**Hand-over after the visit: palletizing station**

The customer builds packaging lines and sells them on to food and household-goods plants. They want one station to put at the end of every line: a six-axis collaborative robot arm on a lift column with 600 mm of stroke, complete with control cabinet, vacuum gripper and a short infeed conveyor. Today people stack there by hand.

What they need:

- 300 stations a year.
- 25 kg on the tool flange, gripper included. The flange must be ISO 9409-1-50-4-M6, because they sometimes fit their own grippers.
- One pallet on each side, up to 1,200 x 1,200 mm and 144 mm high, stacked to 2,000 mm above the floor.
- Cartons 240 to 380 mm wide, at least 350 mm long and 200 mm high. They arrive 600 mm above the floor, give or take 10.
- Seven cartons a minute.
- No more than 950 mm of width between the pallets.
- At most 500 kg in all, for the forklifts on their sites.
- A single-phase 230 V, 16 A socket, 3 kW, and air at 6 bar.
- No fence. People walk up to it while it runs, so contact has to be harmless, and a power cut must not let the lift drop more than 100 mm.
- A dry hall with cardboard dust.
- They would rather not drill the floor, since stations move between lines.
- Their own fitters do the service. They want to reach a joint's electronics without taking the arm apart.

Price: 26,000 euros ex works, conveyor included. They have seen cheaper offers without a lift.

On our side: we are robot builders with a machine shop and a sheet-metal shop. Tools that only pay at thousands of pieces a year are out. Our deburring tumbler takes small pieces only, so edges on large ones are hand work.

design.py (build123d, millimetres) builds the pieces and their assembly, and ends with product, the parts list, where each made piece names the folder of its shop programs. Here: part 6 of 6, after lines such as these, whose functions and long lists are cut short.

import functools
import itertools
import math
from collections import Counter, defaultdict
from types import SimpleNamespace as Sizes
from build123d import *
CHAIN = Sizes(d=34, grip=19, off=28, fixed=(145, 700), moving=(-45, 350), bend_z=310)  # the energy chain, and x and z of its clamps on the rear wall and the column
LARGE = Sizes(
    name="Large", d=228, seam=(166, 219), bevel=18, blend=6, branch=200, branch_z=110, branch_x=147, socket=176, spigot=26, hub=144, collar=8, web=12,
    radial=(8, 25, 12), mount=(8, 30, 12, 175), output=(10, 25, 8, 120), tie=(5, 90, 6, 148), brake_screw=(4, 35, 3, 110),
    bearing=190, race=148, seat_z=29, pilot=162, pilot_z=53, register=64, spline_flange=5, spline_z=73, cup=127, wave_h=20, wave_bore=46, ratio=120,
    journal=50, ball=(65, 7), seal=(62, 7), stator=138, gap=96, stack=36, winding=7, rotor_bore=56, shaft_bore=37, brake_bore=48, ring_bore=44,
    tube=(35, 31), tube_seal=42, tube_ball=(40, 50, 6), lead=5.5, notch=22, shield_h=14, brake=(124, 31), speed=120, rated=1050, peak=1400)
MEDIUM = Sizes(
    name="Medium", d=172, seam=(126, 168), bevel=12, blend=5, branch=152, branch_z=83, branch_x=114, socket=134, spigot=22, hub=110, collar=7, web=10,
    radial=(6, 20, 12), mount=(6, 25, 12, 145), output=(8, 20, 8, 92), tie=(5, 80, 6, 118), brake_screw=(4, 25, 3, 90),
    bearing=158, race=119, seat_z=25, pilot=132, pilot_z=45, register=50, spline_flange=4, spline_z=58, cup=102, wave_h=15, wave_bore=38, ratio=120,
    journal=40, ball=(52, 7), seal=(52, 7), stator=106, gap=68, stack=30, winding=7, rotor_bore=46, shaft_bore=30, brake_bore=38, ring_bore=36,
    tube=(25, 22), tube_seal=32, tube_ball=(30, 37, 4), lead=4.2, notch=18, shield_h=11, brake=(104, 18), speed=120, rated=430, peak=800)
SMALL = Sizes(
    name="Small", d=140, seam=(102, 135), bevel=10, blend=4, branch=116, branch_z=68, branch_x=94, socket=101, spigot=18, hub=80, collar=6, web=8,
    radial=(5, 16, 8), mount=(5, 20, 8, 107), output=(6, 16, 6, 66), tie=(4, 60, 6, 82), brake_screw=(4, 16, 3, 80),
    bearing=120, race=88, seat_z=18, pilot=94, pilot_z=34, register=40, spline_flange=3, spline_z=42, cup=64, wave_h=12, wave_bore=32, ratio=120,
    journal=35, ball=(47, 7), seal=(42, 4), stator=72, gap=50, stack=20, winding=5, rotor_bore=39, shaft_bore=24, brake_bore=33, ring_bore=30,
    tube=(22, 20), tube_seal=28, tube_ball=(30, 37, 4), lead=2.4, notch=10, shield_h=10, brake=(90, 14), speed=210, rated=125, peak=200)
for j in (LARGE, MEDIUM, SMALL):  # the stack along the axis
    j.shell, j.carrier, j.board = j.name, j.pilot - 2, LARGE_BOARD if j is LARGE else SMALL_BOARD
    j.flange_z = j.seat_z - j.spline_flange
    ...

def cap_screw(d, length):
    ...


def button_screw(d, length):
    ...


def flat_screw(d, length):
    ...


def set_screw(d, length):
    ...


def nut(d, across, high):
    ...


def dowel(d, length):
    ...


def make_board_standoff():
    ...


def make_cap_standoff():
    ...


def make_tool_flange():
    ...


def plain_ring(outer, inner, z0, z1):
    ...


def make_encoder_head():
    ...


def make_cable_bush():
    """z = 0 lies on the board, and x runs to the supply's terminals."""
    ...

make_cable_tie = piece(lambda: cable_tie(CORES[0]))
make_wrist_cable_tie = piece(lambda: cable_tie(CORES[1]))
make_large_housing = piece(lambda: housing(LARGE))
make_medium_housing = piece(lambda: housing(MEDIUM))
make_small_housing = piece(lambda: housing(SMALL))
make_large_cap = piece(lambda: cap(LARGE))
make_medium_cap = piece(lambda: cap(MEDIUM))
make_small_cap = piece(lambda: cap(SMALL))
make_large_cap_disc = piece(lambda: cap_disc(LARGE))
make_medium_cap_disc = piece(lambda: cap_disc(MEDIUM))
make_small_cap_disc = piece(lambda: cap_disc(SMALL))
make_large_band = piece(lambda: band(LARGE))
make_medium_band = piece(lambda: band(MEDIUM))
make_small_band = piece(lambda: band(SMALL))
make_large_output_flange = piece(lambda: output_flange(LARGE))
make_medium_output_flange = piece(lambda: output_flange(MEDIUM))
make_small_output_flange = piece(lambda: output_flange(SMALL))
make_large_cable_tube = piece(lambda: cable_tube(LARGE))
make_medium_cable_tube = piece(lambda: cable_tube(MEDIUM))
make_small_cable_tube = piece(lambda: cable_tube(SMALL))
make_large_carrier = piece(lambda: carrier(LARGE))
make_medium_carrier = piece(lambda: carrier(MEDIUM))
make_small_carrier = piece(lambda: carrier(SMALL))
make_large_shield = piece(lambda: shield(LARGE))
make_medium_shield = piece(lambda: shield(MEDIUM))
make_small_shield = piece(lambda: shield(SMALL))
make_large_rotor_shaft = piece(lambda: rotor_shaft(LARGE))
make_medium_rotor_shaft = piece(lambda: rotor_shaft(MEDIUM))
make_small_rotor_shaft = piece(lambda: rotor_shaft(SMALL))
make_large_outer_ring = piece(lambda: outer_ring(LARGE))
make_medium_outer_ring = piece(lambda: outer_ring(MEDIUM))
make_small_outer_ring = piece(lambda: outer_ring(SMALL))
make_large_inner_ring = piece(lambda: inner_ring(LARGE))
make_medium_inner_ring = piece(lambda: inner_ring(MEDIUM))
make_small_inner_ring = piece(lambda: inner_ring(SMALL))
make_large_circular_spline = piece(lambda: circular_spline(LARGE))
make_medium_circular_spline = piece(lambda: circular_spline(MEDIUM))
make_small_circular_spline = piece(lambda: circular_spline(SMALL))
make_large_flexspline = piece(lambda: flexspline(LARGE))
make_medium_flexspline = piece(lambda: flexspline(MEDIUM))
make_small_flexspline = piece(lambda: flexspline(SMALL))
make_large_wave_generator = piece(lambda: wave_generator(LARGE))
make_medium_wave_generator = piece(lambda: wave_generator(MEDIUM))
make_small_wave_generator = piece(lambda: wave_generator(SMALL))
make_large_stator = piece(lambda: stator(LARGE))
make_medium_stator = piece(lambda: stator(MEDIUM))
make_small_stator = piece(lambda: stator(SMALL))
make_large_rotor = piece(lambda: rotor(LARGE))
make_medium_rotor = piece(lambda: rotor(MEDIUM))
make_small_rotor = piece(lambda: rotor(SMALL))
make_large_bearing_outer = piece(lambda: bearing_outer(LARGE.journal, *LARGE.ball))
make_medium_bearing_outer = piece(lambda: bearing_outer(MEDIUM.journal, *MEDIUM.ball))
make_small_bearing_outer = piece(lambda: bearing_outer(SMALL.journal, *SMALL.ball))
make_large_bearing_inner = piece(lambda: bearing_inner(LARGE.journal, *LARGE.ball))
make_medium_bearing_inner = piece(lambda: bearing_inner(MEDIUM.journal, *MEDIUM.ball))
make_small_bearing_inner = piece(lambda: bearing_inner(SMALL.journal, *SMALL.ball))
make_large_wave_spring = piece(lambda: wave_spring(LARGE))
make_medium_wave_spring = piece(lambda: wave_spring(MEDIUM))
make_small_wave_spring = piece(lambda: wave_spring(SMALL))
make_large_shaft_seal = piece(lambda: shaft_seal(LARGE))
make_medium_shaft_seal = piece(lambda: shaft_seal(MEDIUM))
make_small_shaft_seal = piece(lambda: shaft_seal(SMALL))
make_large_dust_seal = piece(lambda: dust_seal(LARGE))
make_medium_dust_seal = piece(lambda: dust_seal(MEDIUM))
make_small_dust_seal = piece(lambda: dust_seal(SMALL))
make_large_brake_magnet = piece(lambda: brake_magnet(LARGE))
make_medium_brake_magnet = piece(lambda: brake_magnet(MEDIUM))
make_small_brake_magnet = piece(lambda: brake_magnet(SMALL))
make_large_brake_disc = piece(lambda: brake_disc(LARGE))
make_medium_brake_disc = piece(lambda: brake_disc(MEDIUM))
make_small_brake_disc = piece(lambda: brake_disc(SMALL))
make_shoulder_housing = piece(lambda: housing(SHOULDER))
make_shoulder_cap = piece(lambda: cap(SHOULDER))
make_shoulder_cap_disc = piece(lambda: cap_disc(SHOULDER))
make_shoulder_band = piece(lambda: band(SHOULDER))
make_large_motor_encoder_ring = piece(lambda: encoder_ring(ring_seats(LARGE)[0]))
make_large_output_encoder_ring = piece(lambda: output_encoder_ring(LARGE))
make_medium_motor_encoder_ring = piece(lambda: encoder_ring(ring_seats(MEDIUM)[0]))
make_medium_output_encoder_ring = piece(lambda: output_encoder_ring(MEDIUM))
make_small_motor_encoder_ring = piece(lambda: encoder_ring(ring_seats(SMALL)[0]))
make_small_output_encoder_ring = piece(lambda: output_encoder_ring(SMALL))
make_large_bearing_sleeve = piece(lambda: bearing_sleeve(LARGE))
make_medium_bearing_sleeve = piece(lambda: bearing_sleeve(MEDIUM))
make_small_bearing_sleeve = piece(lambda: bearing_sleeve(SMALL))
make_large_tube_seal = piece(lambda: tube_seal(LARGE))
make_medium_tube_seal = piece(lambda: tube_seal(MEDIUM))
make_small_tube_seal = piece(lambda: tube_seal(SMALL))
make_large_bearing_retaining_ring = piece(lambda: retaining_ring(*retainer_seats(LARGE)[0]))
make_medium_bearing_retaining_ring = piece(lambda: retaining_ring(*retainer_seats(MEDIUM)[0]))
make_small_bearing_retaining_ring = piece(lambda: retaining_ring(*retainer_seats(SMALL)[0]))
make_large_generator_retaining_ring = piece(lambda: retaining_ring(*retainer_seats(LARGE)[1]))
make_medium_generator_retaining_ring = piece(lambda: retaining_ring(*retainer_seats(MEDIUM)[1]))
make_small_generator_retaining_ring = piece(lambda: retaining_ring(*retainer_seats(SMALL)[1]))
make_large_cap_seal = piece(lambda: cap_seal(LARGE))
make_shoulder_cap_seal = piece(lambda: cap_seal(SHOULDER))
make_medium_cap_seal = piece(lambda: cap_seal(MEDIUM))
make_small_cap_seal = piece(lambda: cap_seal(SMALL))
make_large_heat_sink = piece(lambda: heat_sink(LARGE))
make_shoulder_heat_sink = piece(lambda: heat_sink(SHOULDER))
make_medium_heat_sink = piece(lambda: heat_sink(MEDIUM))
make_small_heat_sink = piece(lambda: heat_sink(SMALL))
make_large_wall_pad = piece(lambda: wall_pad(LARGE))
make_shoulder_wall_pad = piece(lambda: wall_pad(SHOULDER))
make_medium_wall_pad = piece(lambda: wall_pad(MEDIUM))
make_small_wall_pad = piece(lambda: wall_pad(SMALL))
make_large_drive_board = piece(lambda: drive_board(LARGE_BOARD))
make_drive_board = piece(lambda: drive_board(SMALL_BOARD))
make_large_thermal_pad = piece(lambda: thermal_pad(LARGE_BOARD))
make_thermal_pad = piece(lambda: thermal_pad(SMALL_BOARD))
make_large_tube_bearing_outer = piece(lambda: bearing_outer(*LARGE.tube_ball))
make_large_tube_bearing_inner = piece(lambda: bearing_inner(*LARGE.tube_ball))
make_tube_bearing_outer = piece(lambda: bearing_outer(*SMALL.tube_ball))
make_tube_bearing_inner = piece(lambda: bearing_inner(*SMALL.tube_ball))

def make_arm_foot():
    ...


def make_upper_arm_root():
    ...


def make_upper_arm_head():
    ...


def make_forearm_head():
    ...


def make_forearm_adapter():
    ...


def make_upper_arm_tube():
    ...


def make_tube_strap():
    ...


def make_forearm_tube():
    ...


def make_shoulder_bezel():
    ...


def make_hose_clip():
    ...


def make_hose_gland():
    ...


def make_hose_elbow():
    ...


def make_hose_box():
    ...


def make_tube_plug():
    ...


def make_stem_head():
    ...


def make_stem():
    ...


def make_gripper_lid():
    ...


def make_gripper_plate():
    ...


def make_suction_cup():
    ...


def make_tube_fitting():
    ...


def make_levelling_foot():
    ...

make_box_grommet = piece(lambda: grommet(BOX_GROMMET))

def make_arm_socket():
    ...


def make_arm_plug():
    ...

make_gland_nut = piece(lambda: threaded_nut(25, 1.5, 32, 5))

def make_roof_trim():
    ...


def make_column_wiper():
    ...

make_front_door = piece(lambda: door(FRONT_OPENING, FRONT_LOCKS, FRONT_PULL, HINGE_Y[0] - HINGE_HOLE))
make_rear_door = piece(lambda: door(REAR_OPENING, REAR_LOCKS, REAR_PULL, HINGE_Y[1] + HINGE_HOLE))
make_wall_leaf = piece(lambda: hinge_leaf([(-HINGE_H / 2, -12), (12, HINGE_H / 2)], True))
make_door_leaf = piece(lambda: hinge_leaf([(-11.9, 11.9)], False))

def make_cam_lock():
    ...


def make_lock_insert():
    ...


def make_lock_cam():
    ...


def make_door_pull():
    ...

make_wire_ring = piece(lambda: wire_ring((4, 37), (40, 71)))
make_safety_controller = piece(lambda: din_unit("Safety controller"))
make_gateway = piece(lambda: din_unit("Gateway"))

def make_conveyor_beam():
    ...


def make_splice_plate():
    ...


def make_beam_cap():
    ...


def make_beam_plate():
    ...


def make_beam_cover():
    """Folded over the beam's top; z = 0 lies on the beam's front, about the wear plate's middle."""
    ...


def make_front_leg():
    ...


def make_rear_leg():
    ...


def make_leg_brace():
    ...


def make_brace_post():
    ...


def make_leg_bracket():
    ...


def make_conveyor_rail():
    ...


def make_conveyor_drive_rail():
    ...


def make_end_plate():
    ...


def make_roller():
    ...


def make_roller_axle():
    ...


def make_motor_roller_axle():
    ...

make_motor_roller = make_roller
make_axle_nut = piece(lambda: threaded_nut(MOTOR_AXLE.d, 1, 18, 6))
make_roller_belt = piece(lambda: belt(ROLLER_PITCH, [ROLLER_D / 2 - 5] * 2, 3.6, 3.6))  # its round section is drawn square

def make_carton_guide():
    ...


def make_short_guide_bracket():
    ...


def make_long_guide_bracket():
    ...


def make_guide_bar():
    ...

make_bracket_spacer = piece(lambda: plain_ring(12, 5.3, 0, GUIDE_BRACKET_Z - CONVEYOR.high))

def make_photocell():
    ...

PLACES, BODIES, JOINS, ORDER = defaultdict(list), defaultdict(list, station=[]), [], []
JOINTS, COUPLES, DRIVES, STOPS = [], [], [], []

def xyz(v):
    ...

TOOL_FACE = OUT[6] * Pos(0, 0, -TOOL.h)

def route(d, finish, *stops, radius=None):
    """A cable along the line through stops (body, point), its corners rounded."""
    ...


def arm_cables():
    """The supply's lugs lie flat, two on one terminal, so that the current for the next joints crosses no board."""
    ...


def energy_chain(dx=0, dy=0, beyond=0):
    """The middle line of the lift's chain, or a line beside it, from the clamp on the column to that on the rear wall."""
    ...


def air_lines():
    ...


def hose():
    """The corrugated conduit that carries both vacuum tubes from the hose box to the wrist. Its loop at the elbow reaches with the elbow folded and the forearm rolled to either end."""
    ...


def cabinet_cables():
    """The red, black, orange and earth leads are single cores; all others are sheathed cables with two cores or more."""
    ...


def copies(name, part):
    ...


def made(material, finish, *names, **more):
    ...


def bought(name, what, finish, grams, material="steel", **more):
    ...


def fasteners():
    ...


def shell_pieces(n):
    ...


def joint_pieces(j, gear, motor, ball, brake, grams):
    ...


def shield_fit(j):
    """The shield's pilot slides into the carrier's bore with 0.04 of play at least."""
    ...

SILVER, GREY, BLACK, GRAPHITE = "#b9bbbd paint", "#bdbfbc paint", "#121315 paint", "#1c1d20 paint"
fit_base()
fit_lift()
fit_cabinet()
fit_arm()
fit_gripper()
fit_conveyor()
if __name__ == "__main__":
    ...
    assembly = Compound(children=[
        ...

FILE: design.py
        *copies("Gateway", make_gateway()),  # Gateway
        *copies("Safety controller", make_safety_controller()),  # Safety controller
        *copies("Wire ring", make_wire_ring()),  # Wire ring
        *copies("Front door", make_front_door()),  # Front door
        *copies("Door leaf", make_door_leaf()),  # Door leaf
        *copies("Wall leaf", make_wall_leaf()),  # Wall leaf
        *copies("Door pull", make_door_pull()),  # Door pull
        *copies("Cam lock", make_cam_lock()),  # Cam lock
        *copies("Lock insert", make_lock_insert()),  # Lock insert
        *copies("Lock cam", make_lock_cam()),  # Lock cam
        *copies("Rear door", make_rear_door()),  # Rear door
        *copies("Roof trim", make_roof_trim()),  # Roof trim
        *copies("Column wiper", make_column_wiper()),  # Column wiper
        *copies("Arm socket", make_arm_socket()),  # Arm socket
        *copies("Arm foot", make_arm_foot()),  # Arm foot
        *copies("Arm plug", make_arm_plug()),  # Arm plug
        *copies("Hose box", make_hose_box()),  # Hose box
        *copies("Box grommet", make_box_grommet()),  # Box grommet
        *copies("Hose gland", make_hose_gland()),  # Hose gland
        *copies("Gland nut", make_gland_nut()),  # Gland nut
        *copies("Tube plug", make_tube_plug()),  # Tube plug
        *copies("Large carrier", make_large_carrier()),  # Large carrier
        *copies("Large shaft seal", make_large_shaft_seal()),  # Large shaft seal
        *copies("Large wave spring", make_large_wave_spring()),  # Large wave spring
        *copies("Large stator", make_large_stator()),  # Large stator
        *copies("Large rotor shaft", make_large_rotor_shaft()),  # Large rotor shaft
        *copies("Large rotor", make_large_rotor()),  # Large rotor
        *copies("Large bearing outer", make_large_bearing_outer()),  # Large bearing outer
        *copies("Large bearing inner", make_large_bearing_inner()),  # Large bearing inner
        *copies("Large tube seal", make_large_tube_seal()),  # Large tube seal
        *copies("Large shield", make_large_shield()),  # Large shield
        *copies("Large bearing retaining ring", make_large_bearing_retaining_ring()),  # Large bearing retaining ring
        *copies("Large wave generator", make_large_wave_generator()),  # Large wave generator
        *copies("Large generator retaining ring", make_large_generator_retaining_ring()),  # Large generator retaining ring
        *copies("Large flexspline", make_large_flexspline()),  # Large flexspline
        *copies("Large outer ring", make_large_outer_ring()),  # Large outer ring
        *copies("Large circular spline", make_large_circular_spline()),  # Large circular spline
        *copies("Large inner ring", make_large_inner_ring()),  # Large inner ring
        *copies("Large housing", make_large_housing()),  # Large housing
        *copies("Large bearing sleeve", make_large_bearing_sleeve()),  # Large bearing sleeve
        *copies("Large brake disc", make_large_brake_disc()),  # Large brake disc
        *copies("Large brake magnet", make_large_brake_magnet()),  # Large brake magnet
        *copies("Large motor encoder ring", make_large_motor_encoder_ring()),  # Large motor encoder ring
        *copies("Large dust seal", make_large_dust_seal()),  # Large dust seal
        *copies("Large output flange", make_large_output_flange()),  # Large output flange
        *copies("Large cable tube", make_large_cable_tube()),  # Large cable tube
        *copies("Encoder head", make_encoder_head()),  # Encoder head
        *copies("Large output encoder ring", make_large_output_encoder_ring()),  # Large output encoder ring
        *copies("Board standoff", make_board_standoff()),  # Board standoff
        *copies("Large heat sink", make_large_heat_sink()),  # Large heat sink
        *copies("Large wall pad", make_large_wall_pad()),  # Large wall pad
        *copies("Large tube bearing outer", make_large_tube_bearing_outer()),  # Large tube bearing outer
        *copies("Large tube bearing inner", make_large_tube_bearing_inner()),  # Large tube bearing inner
        *copies("Large thermal pad", make_large_thermal_pad()),  # Large thermal pad
        *copies("Large drive board", make_large_drive_board()),  # Large drive board
        *copies("Cable bush", make_cable_bush()),  # Cable bush
        *copies("Cable tie", make_cable_tie()),  # Cable tie
        *copies("Wrist cable tie", make_wrist_cable_tie()),  # Wrist cable tie
        *copies("Cap standoff", make_cap_standoff()),  # Cap standoff
        *copies("Large band", make_large_band()),  # Large band
        *copies("Shoulder housing", make_shoulder_housing()),  # Shoulder housing
        *copies("Shoulder heat sink", make_shoulder_heat_sink()),  # Shoulder heat sink
        *copies("Shoulder wall pad", make_shoulder_wall_pad()),  # Shoulder wall pad
        *copies("Upper arm root", make_upper_arm_root()),  # Upper arm root
        *copies("Upper arm tube", make_upper_arm_tube()),  # Upper arm tube
        *copies("Upper arm head", make_upper_arm_head()),  # Upper arm head
        *copies("Tube strap", make_tube_strap()),  # Tube strap
        *copies("Shoulder band", make_shoulder_band()),  # Shoulder band
        *copies("Medium carrier", make_medium_carrier()),  # Medium carrier
        *copies("Medium shaft seal", make_medium_shaft_seal()),  # Medium shaft seal
        *copies("Medium wave spring", make_medium_wave_spring()),  # Medium wave spring
        *copies("Medium stator", make_medium_stator()),  # Medium stator
        *copies("Medium rotor shaft", make_medium_rotor_shaft()),  # Medium rotor shaft
        *copies("Medium rotor", make_medium_rotor()),  # Medium rotor
        *copies("Medium bearing outer", make_medium_bearing_outer()),  # Medium bearing outer
        *copies("Medium bearing inner", make_medium_bearing_inner()),  # Medium bearing inner
        *copies("Medium tube seal", make_medium_tube_seal()),  # Medium tube seal
        *copies("Medium shield", make_medium_shield()),  # Medium shield
        *copies("Medium bearing retaining ring", make_medium_bearing_retaining_ring()),  # Medium bearing retaining ring
        *copies("Medium wave generator", make_medium_wave_generator()),  # Medium wave generator
        *copies("Medium generator retaining ring", make_medium_generator_retaining_ring()),  # Medium generator retaining ring
        *copies("Medium flexspline", make_medium_flexspline()),  # Medium flexspline
        *copies("Medium outer ring", make_medium_outer_ring()),  # Medium outer ring
        *copies("Medium circular spline", make_medium_circular_spline()),  # Medium circular spline
        *copies("Medium inner ring", make_medium_inner_ring()),  # Medium inner ring
        *copies("Medium housing", make_medium_housing()),  # Medium housing
        *copies("Medium bearing sleeve", make_medium_bearing_sleeve()),  # Medium bearing sleeve
        *copies("Medium brake disc", make_medium_brake_disc()),  # Medium brake disc
        *copies("Medium brake magnet", make_medium_brake_magnet()),  # Medium brake magnet
        *copies("Medium motor encoder ring", make_medium_motor_encoder_ring()),  # Medium motor encoder ring
        *copies("Medium dust seal", make_medium_dust_seal()),  # Medium dust seal
        *copies("Medium output flange", make_medium_output_flange()),  # Medium output flange
        *copies("Medium cable tube", make_medium_cable_tube()),  # Medium cable tube
        *copies("Medium output encoder ring", make_medium_output_encoder_ring()),  # Medium output encoder ring
        *copies("Medium heat sink", make_medium_heat_sink()),  # Medium heat sink
        *copies("Medium wall pad", make_medium_wall_pad()),  # Medium wall pad
        *copies("Tube bearing outer", make_tube_bearing_outer()),  # Tube bearing outer
        *copies("Tube bearing inner", make_tube_bearing_inner()),  # Tube bearing inner
        *copies("Thermal pad", make_thermal_pad()),  # Thermal pad
        *copies("Drive board", make_drive_board()),  # Drive board
        *copies("Medium band", make_medium_band()),  # Medium band
        *copies("Forearm adapter", make_forearm_adapter()),  # Forearm adapter
        *copies("Forearm tube", make_forearm_tube()),  # Forearm tube
        *copies("Forearm head", make_forearm_head()),  # Forearm head
        *copies("Small carrier", make_small_carrier()),  # Small carrier
        *copies("Small shaft seal", make_small_shaft_seal()),  # Small shaft seal
        *copies("Small wave spring", make_small_wave_spring()),  # Small wave spring
        *copies("Small stator", make_small_stator()),  # Small stator
        *copies("Small rotor shaft", make_small_rotor_shaft()),  # Small rotor shaft
        *copies("Small rotor", make_small_rotor()),  # Small rotor
        *copies("Small bearing outer", make_small_bearing_outer()),  # Small bearing outer
        *copies("Small bearing inner", make_small_bearing_inner()),  # Small bearing inner
        *copies("Small tube seal", make_small_tube_seal()),  # Small tube seal
        *copies("Small shield", make_small_shield()),  # Small shield
        *copies("Small bearing retaining ring", make_small_bearing_retaining_ring()),  # Small bearing retaining ring
        *copies("Small wave generator", make_small_wave_generator()),  # Small wave generator
        *copies("Small generator retaining ring", make_small_generator_retaining_ring()),  # Small generator retaining ring

        *copies("Small flexspline", make_small_flexspline()),  # Small flexspline
        *copies("Small outer ring", make_small_outer_ring()),  # Small outer ring
        *copies("Small circular spline", make_small_circular_spline()),  # Small circular spline
        *copies("Small inner ring", make_small_inner_ring()),  # Small inner ring
        *copies("Small housing", make_small_housing()),  # Small housing
        *copies("Small bearing sleeve", make_small_bearing_sleeve()),  # Small bearing sleeve
        *copies("Small brake disc", make_small_brake_disc()),  # Small brake disc
        *copies("Small brake magnet", make_small_brake_magnet()),  # Small brake magnet
        *copies("Small motor encoder ring", make_small_motor_encoder_ring()),  # Small motor encoder ring
        *copies("Small dust seal", make_small_dust_seal()),  # Small dust seal
        *copies("Small output flange", make_small_output_flange()),  # Small output flange
        *copies("Small cable tube", make_small_cable_tube()),  # Small cable tube
        *copies("Small output encoder ring", make_small_output_encoder_ring()),  # Small output encoder ring
        *copies("Small heat sink", make_small_heat_sink()),  # Small heat sink
        *copies("Small wall pad", make_small_wall_pad()),  # Small wall pad
        *copies("Small band", make_small_band()),  # Small band
        *copies("Tool flange", make_tool_flange()),  # Tool flange
        *copies("Hose clip", make_hose_clip()),  # Hose clip
        *copies("Hose elbow", make_hose_elbow()),  # Hose elbow
        *copies("Large cap seal", make_large_cap_seal()),  # Large cap seal
        *copies("Large cap", make_large_cap()),  # Large cap
        *copies("Large cap disc", make_large_cap_disc()),  # Large cap disc
        *copies("Shoulder cap seal", make_shoulder_cap_seal()),  # Shoulder cap seal
        *copies("Shoulder cap", make_shoulder_cap()),  # Shoulder cap
        *copies("Shoulder cap disc", make_shoulder_cap_disc()),  # Shoulder cap disc
        *copies("Shoulder bezel", make_shoulder_bezel()),  # Shoulder bezel
        *copies("Medium cap seal", make_medium_cap_seal()),  # Medium cap seal
        *copies("Medium cap", make_medium_cap()),  # Medium cap
        *copies("Medium cap disc", make_medium_cap_disc()),  # Medium cap disc
        *copies("Small cap seal", make_small_cap_seal()),  # Small cap seal
        *copies("Small cap", make_small_cap()),  # Small cap
        *copies("Small cap disc", make_small_cap_disc()),  # Small cap disc
        *copies("Stem head", make_stem_head()),  # Stem head
        *copies("Stem", make_stem()),  # Stem
        *copies("Gripper plate", make_gripper_plate()),  # Gripper plate
        *copies("Gripper lid", make_gripper_lid()),  # Gripper lid
        *copies("Tube fitting", make_tube_fitting()),  # Tube fitting
        *copies("Suction cup", make_suction_cup()),  # Suction cup
        *copies("Conveyor beam", make_conveyor_beam()),  # Conveyor beam
        *copies("Beam cap", make_beam_cap()),  # Beam cap
        *copies("Levelling foot", make_levelling_foot()),  # Levelling foot
        *copies("Beam cover", make_beam_cover()),  # Beam cover
        *copies("Beam plate", make_beam_plate()),  # Beam plate
        *copies("Front leg", make_front_leg()),  # Front leg
        *copies("Leg bracket", make_leg_bracket()),  # Leg bracket
        *copies("Rear leg", make_rear_leg()),  # Rear leg
        *copies("Leg brace", make_leg_brace()),  # Leg brace
        *copies("Brace post", make_brace_post()),  # Brace post
        *copies("Conveyor drive rail", make_conveyor_drive_rail()),  # Conveyor drive rail
        *copies("Motor roller", make_motor_roller()),  # Motor roller
        *copies("Motor roller axle", make_motor_roller_axle()),  # Motor roller axle
        *copies("Axle nut", make_axle_nut()),  # Axle nut
        *copies("Conveyor rail", make_conveyor_rail()),  # Conveyor rail
        *copies("End plate", make_end_plate()),  # End plate
        *copies("Roller", make_roller()),  # Roller
        *copies("Roller axle", make_roller_axle()),  # Roller axle
        *copies("Roller belt", make_roller_belt()),  # Roller belt
        *copies("Guide bar", make_guide_bar()),  # Guide bar
        *copies("Long guide bracket", make_long_guide_bracket()),  # Long guide bracket
        *copies("Bracket spacer", make_bracket_spacer()),  # Bracket spacer
        *copies("Short guide bracket", make_short_guide_bracket()),  # Short guide bracket
        *copies("Carton guide", make_carton_guide()),  # Carton guide
        *copies("Photocell", make_photocell()),  # Photocell
        *copies("Splice plate", make_splice_plate()),  # Splice plate
        *copies("Button screw M4x10", button_screw(4, 10)),  # Button screw M4x10
        *copies("Button screw M4x10, thread lock", button_screw(4, 10)),  # Button screw M4x10, thread lock
        *copies("Button screw M4x35", button_screw(4, 35)),  # Button screw M4x35
        *copies("Button screw M4x6, thread lock", button_screw(4, 6)),  # Button screw M4x6, thread lock
        *copies("Button screw M5x12", button_screw(5, 12)),  # Button screw M5x12
        *copies("Button screw M5x12, thread lock", button_screw(5, 12)),  # Button screw M5x12, thread lock
        *copies("Button screw M5x16, thread lock", button_screw(5, 16)),  # Button screw M5x16, thread lock
        *copies("Button screw M5x20, thread lock", button_screw(5, 20)),  # Button screw M5x20, thread lock
        *copies("Button screw M5x8, thread lock", button_screw(5, 8)),  # Button screw M5x8, thread lock
        *copies("Button screw M6x12, thread lock", button_screw(6, 12)),  # Button screw M6x12, thread lock
        *copies("Button screw M8x16, thread lock", button_screw(8, 16)),  # Button screw M8x16, thread lock
        *copies("Cap screw M10x25, thread lock", cap_screw(10, 25)),  # Cap screw M10x25, thread lock
        *copies("Cap screw M10x70, thread lock", cap_screw(10, 70)),  # Cap screw M10x70, thread lock
        *copies("Cap screw M12x30, thread lock", cap_screw(12, 30)),  # Cap screw M12x30, thread lock
        *copies("Cap screw M12x40, thread lock", cap_screw(12, 40)),  # Cap screw M12x40, thread lock
        *copies("Cap screw M3x20, thread lock", cap_screw(3, 20)),  # Cap screw M3x20, thread lock
        *copies("Cap screw M4x10", cap_screw(4, 10)),  # Cap screw M4x10
        *copies("Cap screw M4x16, thread lock", cap_screw(4, 16)),  # Cap screw M4x16, thread lock
        *copies("Cap screw M4x20, thread lock", cap_screw(4, 20)),  # Cap screw M4x20, thread lock
        *copies("Cap screw M4x25, thread lock", cap_screw(4, 25)),  # Cap screw M4x25, thread lock
        *copies("Cap screw M4x35, thread lock", cap_screw(4, 35)),  # Cap screw M4x35, thread lock
        *copies("Cap screw M4x60, thread lock", cap_screw(4, 60)),  # Cap screw M4x60, thread lock
        *copies("Cap screw M5x20, thread lock", cap_screw(5, 20)),  # Cap screw M5x20, thread lock
        *copies("Cap screw M5x80, thread lock", cap_screw(5, 80)),  # Cap screw M5x80, thread lock
        *copies("Cap screw M5x90, thread lock", cap_screw(5, 90)),  # Cap screw M5x90, thread lock
        *copies("Cap screw M6x12, thread lock", cap_screw(6, 12)),  # Cap screw M6x12, thread lock
        *copies("Cap screw M6x16, thread lock", cap_screw(6, 16)),  # Cap screw M6x16, thread lock
        *copies("Cap screw M6x25, thread lock", cap_screw(6, 25)),  # Cap screw M6x25, thread lock
        *copies("Cap screw M6x30, thread lock", cap_screw(6, 30)),  # Cap screw M6x30, thread lock
        *copies("Cap screw M6x45, thread lock", cap_screw(6, 45)),  # Cap screw M6x45, thread lock
        *copies("Cap screw M8x16, thread lock", cap_screw(8, 16)),  # Cap screw M8x16, thread lock
        *copies("Cap screw M8x20, thread lock", cap_screw(8, 20)),  # Cap screw M8x20, thread lock
        *copies("Cap screw M8x25, thread lock", cap_screw(8, 25)),  # Cap screw M8x25, thread lock
        *copies("Cap screw M8x30, thread lock", cap_screw(8, 30)),  # Cap screw M8x30, thread lock
        *copies("Cap screw M8x45, thread lock", cap_screw(8, 45)),  # Cap screw M8x45, thread lock
        *copies("Cap screw M8x60, thread lock", cap_screw(8, 60)),  # Cap screw M8x60, thread lock
        *copies("Dowel 4x10", dowel(4, 10)),  # Dowel 4x10
        *copies("Dowel 6x12", dowel(6, 12)),  # Dowel 6x12
        *copies("Dowel 8x24", dowel(8, 24)),  # Dowel 8x24
        *copies("Flat screw M5x12, thread lock", flat_screw(5, 12)),  # Flat screw M5x12, thread lock
        *copies("Flat screw M5x16, thread lock", flat_screw(5, 16)),  # Flat screw M5x16, thread lock
        *copies("Flat screw M6x20, thread lock", flat_screw(6, 20)),  # Flat screw M6x20, thread lock
        *copies("Flat screw M8x25, thread lock", flat_screw(8, 25)),  # Flat screw M8x25, thread lock
        *copies("Set screw M3x4, thread lock", set_screw(3, 4)),  # Set screw M3x4, thread lock
        *copies("Nut M4", nut(4, 7, 3.2)),  # Nut M4
        *copies("Nut M5", nut(5, 8, 4.7)),  # Nut M5
        *copies("Nut M6", nut(6, 10, 5.2)),  # Nut M6
        *copies("Thin nut M16", nut(16, 24, 8)),  # Thin nut M16
        *copies("Thin nut M16x1", nut(16, 24, 8)),  # Thin nut M16x1
        *copies("Washer M5", plain_ring(10, 5.3, 0, 1)),  # Washer M5
        *copies("Washer M6", plain_ring(12, 6.4, 0, 1.6)),  # Washer M6
        *copies("Washer M8", plain_ring(16, 8.4, 0, 1.6)),  # Washer M8
    ])

    product = {
        "name": "Cobot palletizer: six-axis collaborative robot arm on a lift column",
        "yearly": 300,
        "pieces": {
            **made("mild steel S235", BLACK, "Side rail", "Right side rail", "Splice plate", "Front rail", "Rear rail", "Cross member", "Column pad", "Foot bush", "Conveyor beam", "Beam cap", "Beam cover", "Hose box"),
            **made("mild steel S235", "#3f4652 paint", "Deck"),
            **made("mild steel S235", BLACK, "Mast foot", "Mast post", "Switch post", "Lower cross plate", "Upper cross plate", "Mast tie", "Motor shelf", "Brake shelf"),
            **made("mild steel S235", BLACK, "Column", "Column floor", "Column head", "Carriage plate"), **made("foam", "black rubber", "Column skirt"),
            **made("steel DC01", GREY, "Front panel", "Left wall", "Right wall", "Rear panel", "Roof", "Front door", "Rear door", "Door stop"),
            **made("mild steel S235", GREY, "Backplate post", "Front leg", "Rear leg", "Leg brace", "Brace post", "Conveyor rail", "Conveyor drive rail", "End plate"),
            **made("galvanised steel DX51D", "zinc steel", "Backplate"),
            **made("mild steel S235", "zinc steel", "Leg bracket", "Long guide bracket", "Short guide bracket", "Guide bar", "Beam plate"),
            **made("steel DC01", BLACK, "Roof trim"), **made("acetal (POM)", "black plastic", "Front block"), **made("acrylic", "white plastic", "Legend plate"),
            **made("PA12", "#202226 plastic", "Shoulder bezel"), **made("PC-ABS V0", "black plastic", "Cable bush"), **made("HDPE", "#17b978 plastic", "Carton guide"),
            **made("aluminium A356", SILVER, "Arm foot"), **made("aluminium 7075-T6", "aluminium", "Tool flange"),
            **made("aluminium 6061-T6", "aluminium", "Nut bracket", "Forearm adapter", "Stem head", "Stem", "Gripper plate", "Gripper lid"),
            **made("aluminium 6061-T6", GRAPHITE, "Upper arm root", "Upper arm head", "Forearm head"),
            **made("aluminium 6063-T6", "#2a2b2e paint", "Upper arm tube", "Forearm tube"), **made("FR4", "green plastic", "Drive board", "Large drive board"),
            **joint_pieces(LARGE, 50, "52 A, 11 N m, 2400 rpm", 6810, 14, (1550, 1850, 1450, 450, 650, 1900, 900, 1200, 150, 28, 24)), **shell_pieces("Shoulder"),
            **joint_pieces(MEDIUM, 40, "27 A, 4.5 N m, 3000 rpm", 6808, 6, (900, 1000, 950, 280, 370, 1050, 380, 600, 80, 18, 15)),
            **joint_pieces(SMALL, 25, "11 A, 1.3 N m, 4200 rpm", 6807, 2, (450, 430, 400, 80, 120, 310, 110, 280, 45, 16, 13)),
            **bought("Encoder head", "read head of an absolute magnetic encoder, 19 bit SSI, 3.3 V", "black plastic", 15, "plastic"),
            **bought("Large tube bearing outer", "ball bearing 6708-2Z", "steel", 12), **bought("Large tube bearing inner", "ball bearing 6708-2Z", "steel", 11),
            **bought("Tube bearing outer", "ball bearing 6706-2Z", "steel", 4), **bought("Tube bearing inner", "ball bearing 6706-2Z", "steel", 4),
            **bought("Loop clamp", "end bracket with strain relief for a round 34 mm energy chain", "black plastic", 45, "PA6"),
            **bought("Rivet nut M5", "knurled rivet nut M5, flush head", "zinc steel", 1.8), **bought("Rivet nut M6", "knurled rivet nut M6, flush head", "zinc steel", 4),
            **bought("Tube strap", "self-adhesive hook and loop tape 20 mm, for tying on a tool's leads", "#c9cbcc plastic", 8, "nylon", flexible=True),
            **bought("Rivet nut M8", "knurled rivet nut M8, flush head", "zinc steel", 6), **bought("Axle nut", "thin nut M12x1", "zinc steel", 8),
            **bought("Anchor foot", "levelling foot 80 mm, M16, rigid, with a lug for an M12 floor anchor", "black paint", 1050),
            **bought("Box grommet", "grommet for a 22 mm hole, 18 mm bore", "black rubber", 3, "rubber EPDM"), **bought("Wall grommet", "grommet for a 32 mm hole in 2 mm sheet, 25 mm bore", "black rubber", 5, "rubber EPDM"),
            **bought("Key", "parallel key DIN 6885 5x3x10", "steel", 1),
            **bought("Cable tie", "cable tie 2.5 x 100", "white plastic", 0.3, "PA6", flexible=True), **bought("Wrist cable tie", "cable tie 2.5 x 100", "white plastic", 0.3, "PA6", flexible=True),
            **bought("Arm socket", "keyed hybrid flange socket M40, two 75 A and six signal contacts", "chrome", 190, "brass"),
            **bought("Arm plug", "keyed hybrid plug M40 with cable clamp, two 75 A and six signal contacts", "chrome", 230, "brass"),
            **bought("Board standoff", "hexagon standoff M4x20, male and female", "brass", 6), **bought("Cap standoff", "hexagon standoff M4x25, male and female", "brass", 9),
            **bought("Hose clip", "conduit holder 28 mm", "black plastic", 25, "PA6"), **bought("Hose gland", "conduit gland M25x1.5 for 28 mm", "black plastic", 20, "PA6"),
            **bought("Hose elbow", "conduit elbow M25x1.5 for 28 mm", "black plastic", 35, "PA6"), **bought("Tube plug", "end plug for 60 x 50 tube", "black plastic", 14, "HDPE"),
            **bought("Suction cup", "bellows suction cup 43 mm, silicone, G1/4", "#0d3f9e plastic", 35, "silicone"), **bought("Tube fitting", "push-in fitting G1/4 for 8 mm tube", "chrome", 15),
            **bought("Levelling foot", "levelling foot 80 mm, M16", "black plastic", 320), **bought("Pallet sensor", "diffuse optical sensor M18, long barrel, M12 plug, 24 V", "black plastic", 45, "plastic"),
            **bought("Sensor nut", "sensor lock nut M18x1", "chrome", 8, "brass"), **bought("Earth stud", "flanged earthing weld stud M5x10", "copper", 3),
            **bought("Wall ring", "self-adhesive wire ring, one window", "#8a8d90 plastic", 5, "PA6"),
            **bought("Guide rail", "profile rail size 30, 940 long", "steel", 4200), **bought("Guide block", "guide block size 30 for profile rail, HGH30CA", "steel", 880),
            **bought("Ball screw", "ball screw 25 x 10 with flanged nut and safety nut", "steel", 3200), **bought("Ball nut", "ball screw 25 x 10 with flanged nut and safety nut", "steel", 550),
            **bought("Safety nut", "ball screw 25 x 10 with flanged nut and safety nut", "steel", 210),
            **bought("Fixed support", "bearing unit BK20, angular contact pair", "blackened steel", 1300), **bought("Fixed support ring", "bearing unit BK20, angular contact pair", "steel", 200),
            **bought("Free support", "bearing unit BF20", "blackened steel", 700), **bought("Free support ring", "bearing unit BF20", "steel", 90),
            **bought("Bearing nut", "bearing lock nut M20x1", "blackened steel", 40), **bought("Buffer", "rubber buffer 25 x 22, M6", "black rubber", 20, "rubber NR"),
            **bought("Motor pulley", "toothed pulley HTD 5M, 24 teeth, with keyless clamp bush", "aluminium", 110), **bought("Screw pulley", "toothed pulley HTD 5M, 48 teeth, with keyless clamp bush", "aluminium", 380),
            **bought("Lift belt", "toothed belt HTD 5M 500 x 25", "black rubber", 45, "rubber CR"),
            **bought("Lift motor", "servo motor 230 V 1 kW, 3.2 N m, with 4 N m brake and absolute encoder", "black paint", 4150),
            **bought("Lift motor shaft", "servo motor 230 V 1 kW, 3.2 N m, with 4 N m brake and absolute encoder", "steel", 150),
            **bought("Screw brake magnet", "spring-applied brake 24 V 15 W, 5 N m, with speed sensor", "zinc steel", 620),
            **bought("Screw brake disc", "spring-applied brake 24 V 15 W, 5 N m, with speed sensor", "blackened steel", 70),
            **bought("Limit switch", "inductive proximity switch 24 V, range 4 mm", "#e8b400 plastic", 35, "plastic"),
            **bought("Wall leaf", "surface hinge 54 x 52", "black paint", 50), **bought("Door leaf", "surface hinge 54 x 52", "black paint", 40),
            **bought("Cam lock", "quarter-turn lock with detent", "chrome", 30), **bought("Lock insert", "quarter-turn lock with detent", "chrome", 18),
            **bought("Lock cam", "cam 47 mm for a quarter-turn lock", "zinc steel", 22), **bought("Door pull", "snap-in flush pull 40 x 76", "#55585a plastic", 12, "ABS"),
            **bought("Wire ring", "self-adhesive wire ring, two windows", "#8a8d90 plastic", 8, "PA6"), **bought("Gland nut", "gland lock nut M25x1.5", "black plastic", 2, "PA6"),
            **bought("Panel nut", "panel nut M22x1", "zinc steel", 6), **bought("Panel socket", "panel socket M22, 24 V and signals", "black plastic", 25, "plastic"),
            **bought("Mains inlet", "mains inlet plug M22, 230 V 16 A, with earth", "black plastic", 30, "plastic"), **bought("Release switch", "key switch 22 mm, changeover and monitor contacts, 48 V DC 4 A", "chrome", 70, "plastic"),
            **bought("Earth lug", "earth ring lug M5, its ring toothed as a lock washer", "brass", 3, "brass"), **bought("Grommet", "grommet for a 32 mm hole, 25 mm bore", "black rubber", 6, "rubber EPDM"),
            **bought("Thermal pad", "thermal pad 46 x 12 x 4, very soft silicone, 5 W/mK, self-adhesive", "#7f9fc0 plastic", 6, "silicone"),
            **bought("Large thermal pad", "thermal pad 62 x 18 x 4, very soft silicone, 5 W/mK, self-adhesive", "#7f9fc0 plastic", 12, "silicone"),
            **bought("Column wiper", "polyester felt 1 mm, cut to half the roof trim", "black plastic", 5, "PET"),
            **bought("Louvre", "filter louvre 150 mm", "#d4d5d2 plastic", 130, "ABS"), **bought("Fan", "fan 120 x 25, 24 V 4 W", "black plastic", 160, "plastic"),
            **bought("Touchscreen", "panel computer with 15-inch touchscreen, 24 V 35 W", "black paint", 3600), **bought("Screen glass", "panel computer with 15-inch touchscreen, 24 V 35 W", "#a9b1f2 plastic", 400, "glass"),
            **bought("Screen gasket", "panel computer with 15-inch touchscreen, 24 V 35 W", "black rubber", 12, "rubber EPDM"),
            **bought("Emergency stop", "emergency stop button 22 mm, two break contacts", "#d8201c plastic", 60, "plastic"), **bought("Stop collar", "yellow collar for an emergency stop", "#f0e22c plastic", 8, "plastic"),
            **bought("Push button", "metal push button 16 mm, 24 V", "chrome", 18),
            **bought("Lamp base", "LED beacon 24 V 2 W, amber", "#3a1608 plastic", 35, "plastic"), **bought("Lamp dome", "LED beacon 24 V 2 W, amber", "#ffa726 plastic", 20, "PC"),
            **bought("Main switch", "main switch, two poles, 230 V 25 A, for a 22 mm hole", "#33363a plastic", 110, "plastic"),
            **bought("Switch plate", "lockable red and yellow handle with ring nut", "#f0d21c plastic", 40, "plastic"), **bought("Switch knob", "lockable red and yellow handle with ring nut", "#c81e1a plastic", 30, "plastic"),
            **bought("Servo supply", "power supply 230 V to 48 V, 3000 W, with fan", "aluminium", 4000), **bought("Braking resistor", "braking resistor 0.3 ohm 300 W", "aluminium", 650),
            **bought("Brake chopper", "brake chopper for a 48 V bus, on at 53 V, 200 A, with 10 mF", "#33363a paint", 650), **bought("Lift resistor", "braking resistor 50 ohm 300 W, with thermal switch", "aluminium", 650),
            **bought("Precharge unit", "inrush limiter 48 V DC: 4.7 ohm 50 W, 80 A bypass relay, ready contact", "#33363a paint", 320),
            **bought("Rescue battery", "standby battery 48 V 0.8 Ah, NiMH, with charger and 2 A fuse", "#33363a plastic", 650, "plastic"),
            **bought("Safety controller", "safety controller 24 V 6 W, two channels, PL d, with safe motion monitoring over CAN, two speed inputs and a 2 A safe brake output", "#f0d21c plastic", 300, "plastic"),
            **bought("Brake fuse", "circuit breaker, one pole, 48 V DC 4 A", "white plastic", 120, "plastic"), **bought("Short din rail", "DIN rail TH35 x 230", "zinc steel", 75),
            **bought("Control fuses", "electronic fuse module 24 V, eight channels of 1 to 10 A", "#33363a plastic", 160, "plastic"),
            **bought("Lift drive", "servo drive 230 V 1 kW with safe torque off, brake chopper and encoder output", "#33363a plastic", 1500), **bought("Motion controller", "motion controller 24 V 30 W, CAN and Ethernet", "#33363a paint", 1600),
            **bought("Air service unit", "lockable air valve with coupling, regulator, filter and drain, G1/4", "#2f6db5 plastic", 700),
            **bought("Vacuum ejectors", "two vacuum ejectors with suction filters, silencers, 24 V supply and release valves and vacuum switches", "aluminium", 900),
            **bought("Din rail", "DIN rail TH35 x 480", "zinc steel", 160), **bought("Breaker", "circuit breaker, two poles, 230 V 16 A", "white plastic", 230, "plastic"),
            **bought("Servo breaker", "circuit breaker, one pole, 48 V DC 63 A", "white plastic", 120, "plastic"),
            **bought("Control supply", "power supply 230 V to 24 V, 480 W", "aluminium", 1500), **bought("Safety relay", "safety relay 24 V, two channels, monitored reset, instant and delayed contacts", "#f0d21c plastic", 350, "plastic"),
            **bought("Contactor", "contactor, three poles, 48 V DC 63 A, mirror contact, coil 24 V", "#55585a plastic", 800, "plastic"), **bought("Io coupler", "input and output module 24 V, 16 in, 16 out", "#d4d5d2 plastic", 250, "plastic"),
            **bought("Gateway", "remote service gateway 24 V", "#33363a plastic", 220, "plastic"), **bought("Terminal block", "terminal block, ten ways, 76 A", "#8a8d90 plastic", 220, "plastic"),
            **bought("Roller", "conveyor roller 50 x 518 with ball bearings", "#c9cbca paint", 950), **bought("Roller axle", "conveyor roller 50 x 518 with ball bearings", "zinc steel", 450),
            **bought("Motor roller", "motor roller 50 x 518, 24 V 50 W, geared, with encoder and driver", "#c9cbca paint", 1100),
            **bought("Motor roller axle", "motor roller 50 x 518, 24 V 50 W, geared, with encoder and driver", "zinc steel", 1200),
            **bought("Roller belt", "round belt 4 mm, polyurethane", "#d9d9d0 plastic", 5, "TPU"), **bought("Bracket spacer", "spacer 12 x 5 for M5", "zinc steel", 4),
            **bought("Photocell", "diffuse photocell 24 V", "black plastic", 20, "plastic"),
            **{f"Washer M{d}": {"bought": f"ISO7089 M{d}"} for d in (5, 6, 8)}, **{f"Nut M{d}": {"bought": f"ISO4032 M{d}"} for d in (4, 5, 6)},
            "Thin nut M16": {"bought": "ISO4035 M16"}, "Thin nut M16x1": {"bought": "ISO4035 M16x1"},
            **fasteners()},
        "tolerances": shield_fit(LARGE) | shield_fit(MEDIUM) | shield_fit(SMALL),
        "bodies": dict(BODIES),
        "joins": JOINS,
        "joints": JOINTS,
        "stops": STOPS,
        "couples": COUPLES,
        "drives": DRIVES,
        "tools": [{"on": "Tool flange-1", "at": xyz(TOOL_FACE.position), "payload_kg": 25}],
        # Rails. 230 V 16 A: mains inlet, main switch, breaker, then both supplies and the lift drive, each with its earth core.
        # The earth wire ends on its own lug on the backplate. Four more lugs there lead to studs on cabinet, deck, mast and column, and straps to both doors.
        # The arm carries only 48 V, and is bonded through the bare faces of column head and foot.
        # 48 V 62 A: servo supply, 63 A breaker, two contactors in series, precharge unit, terminal block, energy chain, the foot's plug, then from terminal to terminal through all six joints
        # (10 mm2, in the wrist 6 mm2). The controller shares the 3 kW out among the joints.
        # The contactors close on 48 / 4.7 = 10 A; the bus's 13 mF are full after 0.3 s, and only then the bypass closes and reports ready.
        # All six joints braking at peak torque from full speed give back 8.5 kW; the chopper on the terminal block takes 53 x 53 / 0.3 = 9.4 kW, at 177 A.
        # 48 V 4 A release line: brake fuse, the contactors' second poles, key switch, then beside the CAN pair in the arm's bus cable. It alone feeds the six brakes, and switches on the boards' gate supplies.
        # To free someone with the power off, the key puts the battery on the release line and trips the stop; with the arm propped, a button under each cap opens that joint's brake while it is held.
        # 24 V 20 A, through the fuse module: screen 35 W, controller 30, motor roller 50 (125 as it starts, through the contactors' third poles), the lift's two brakes 27,
        # contactors 16, safety relay and controller 10, gateway 5, fan 4, input and output module with its lamps, valves and sensors 20: 197 W, at most 272 of 480.
        # Each drive board feeds its own motor (leads of 10, 6 and 1.5 mm2 on 85 and 50 A screw terminals), its brake (held at half voltage, 5 W) and two encoders.
        # The lift drive feeds the lift motor, its earth, its brake and its encoder. Its own resistor takes the 330 W of lowering: 800 J a stroke, 93 W on average.
        # Stop: the button, or the safety controller, opens the safety relay. Its instant contacts make the motion controller brake all axes; 0.8 s later it drops both contactors,
        # and with them the arm's supply, gates and brakes and the conveyor, and takes off the lift's torque and brakes. The vacuum stays on. The left push button resets it.
        # The safety controller reads each joint's drive and monitor processors and the scanner socket. While the scanner sees anyone, it stops the lift's descent at the middle switch,
        # which leaves over 100 mm between the roof and the head or hose box.
        # It also feeds the brake on the screw, and cuts it at once if screw and motor differ by 50 mm/s. With the belt broken the load falls at 3.8 m/s2 for
        # 13 ms to that difference, 15 in the controller and 40 in the brake; from at most 0.5 m/s it is held within 60 mm.
        # The input and output module serves two buttons, two lamps, the lift's end switches, two pallet sensors, the precharge unit, the ejectors.
        # Air, 6 bar: service unit, two ejectors with their suction filters, then a vacuum tube to each chamber. These two run inside the conduit, where they aren't drawn
        # The energy chain is drawn without its links, and the leads without their lugs and signal plugs, which stand 11 over a board at most
        "cables": [hose(), route(CHAIN.d, "black plastic", *energy_chain()), *air_lines(), *arm_cables(), *cabinet_cables()],
        "order": ORDER,
        "show": [{"move": {"base": 11, "shoulder": -33, "elbow": 58, "wrist pitch": 25, "tool roll": -11, "roller 1": 720}, "seconds": 1.1},
                 {"move": {"shoulder": -18, "elbow": 56, "wrist pitch": 38}, "seconds": 0.6},
                 {"move": {"lift": 600, "shoulder": -33, "elbow": 58, "wrist pitch": 25}, "seconds": 1.2},
                 {"move": {"base": 89, "shoulder": -41, "elbow": 54, "forearm roll": 15, "wrist pitch": 13, "tool roll": -89}, "seconds": 1.1},
                 {"move": {"lift": 300, "shoulder": -34, "elbow": 55, "forearm roll": 0, "wrist pitch": 21}, "seconds": 0.9},
                 {"move": {"lift": 0, "base": 0, "shoulder": 0, "elbow": 0, "wrist pitch": 0, "tool roll": 0}, "seconds": 1.4}],
        "spec": {"grams": 445000, "volts": 230, "watts": 3000},
    }
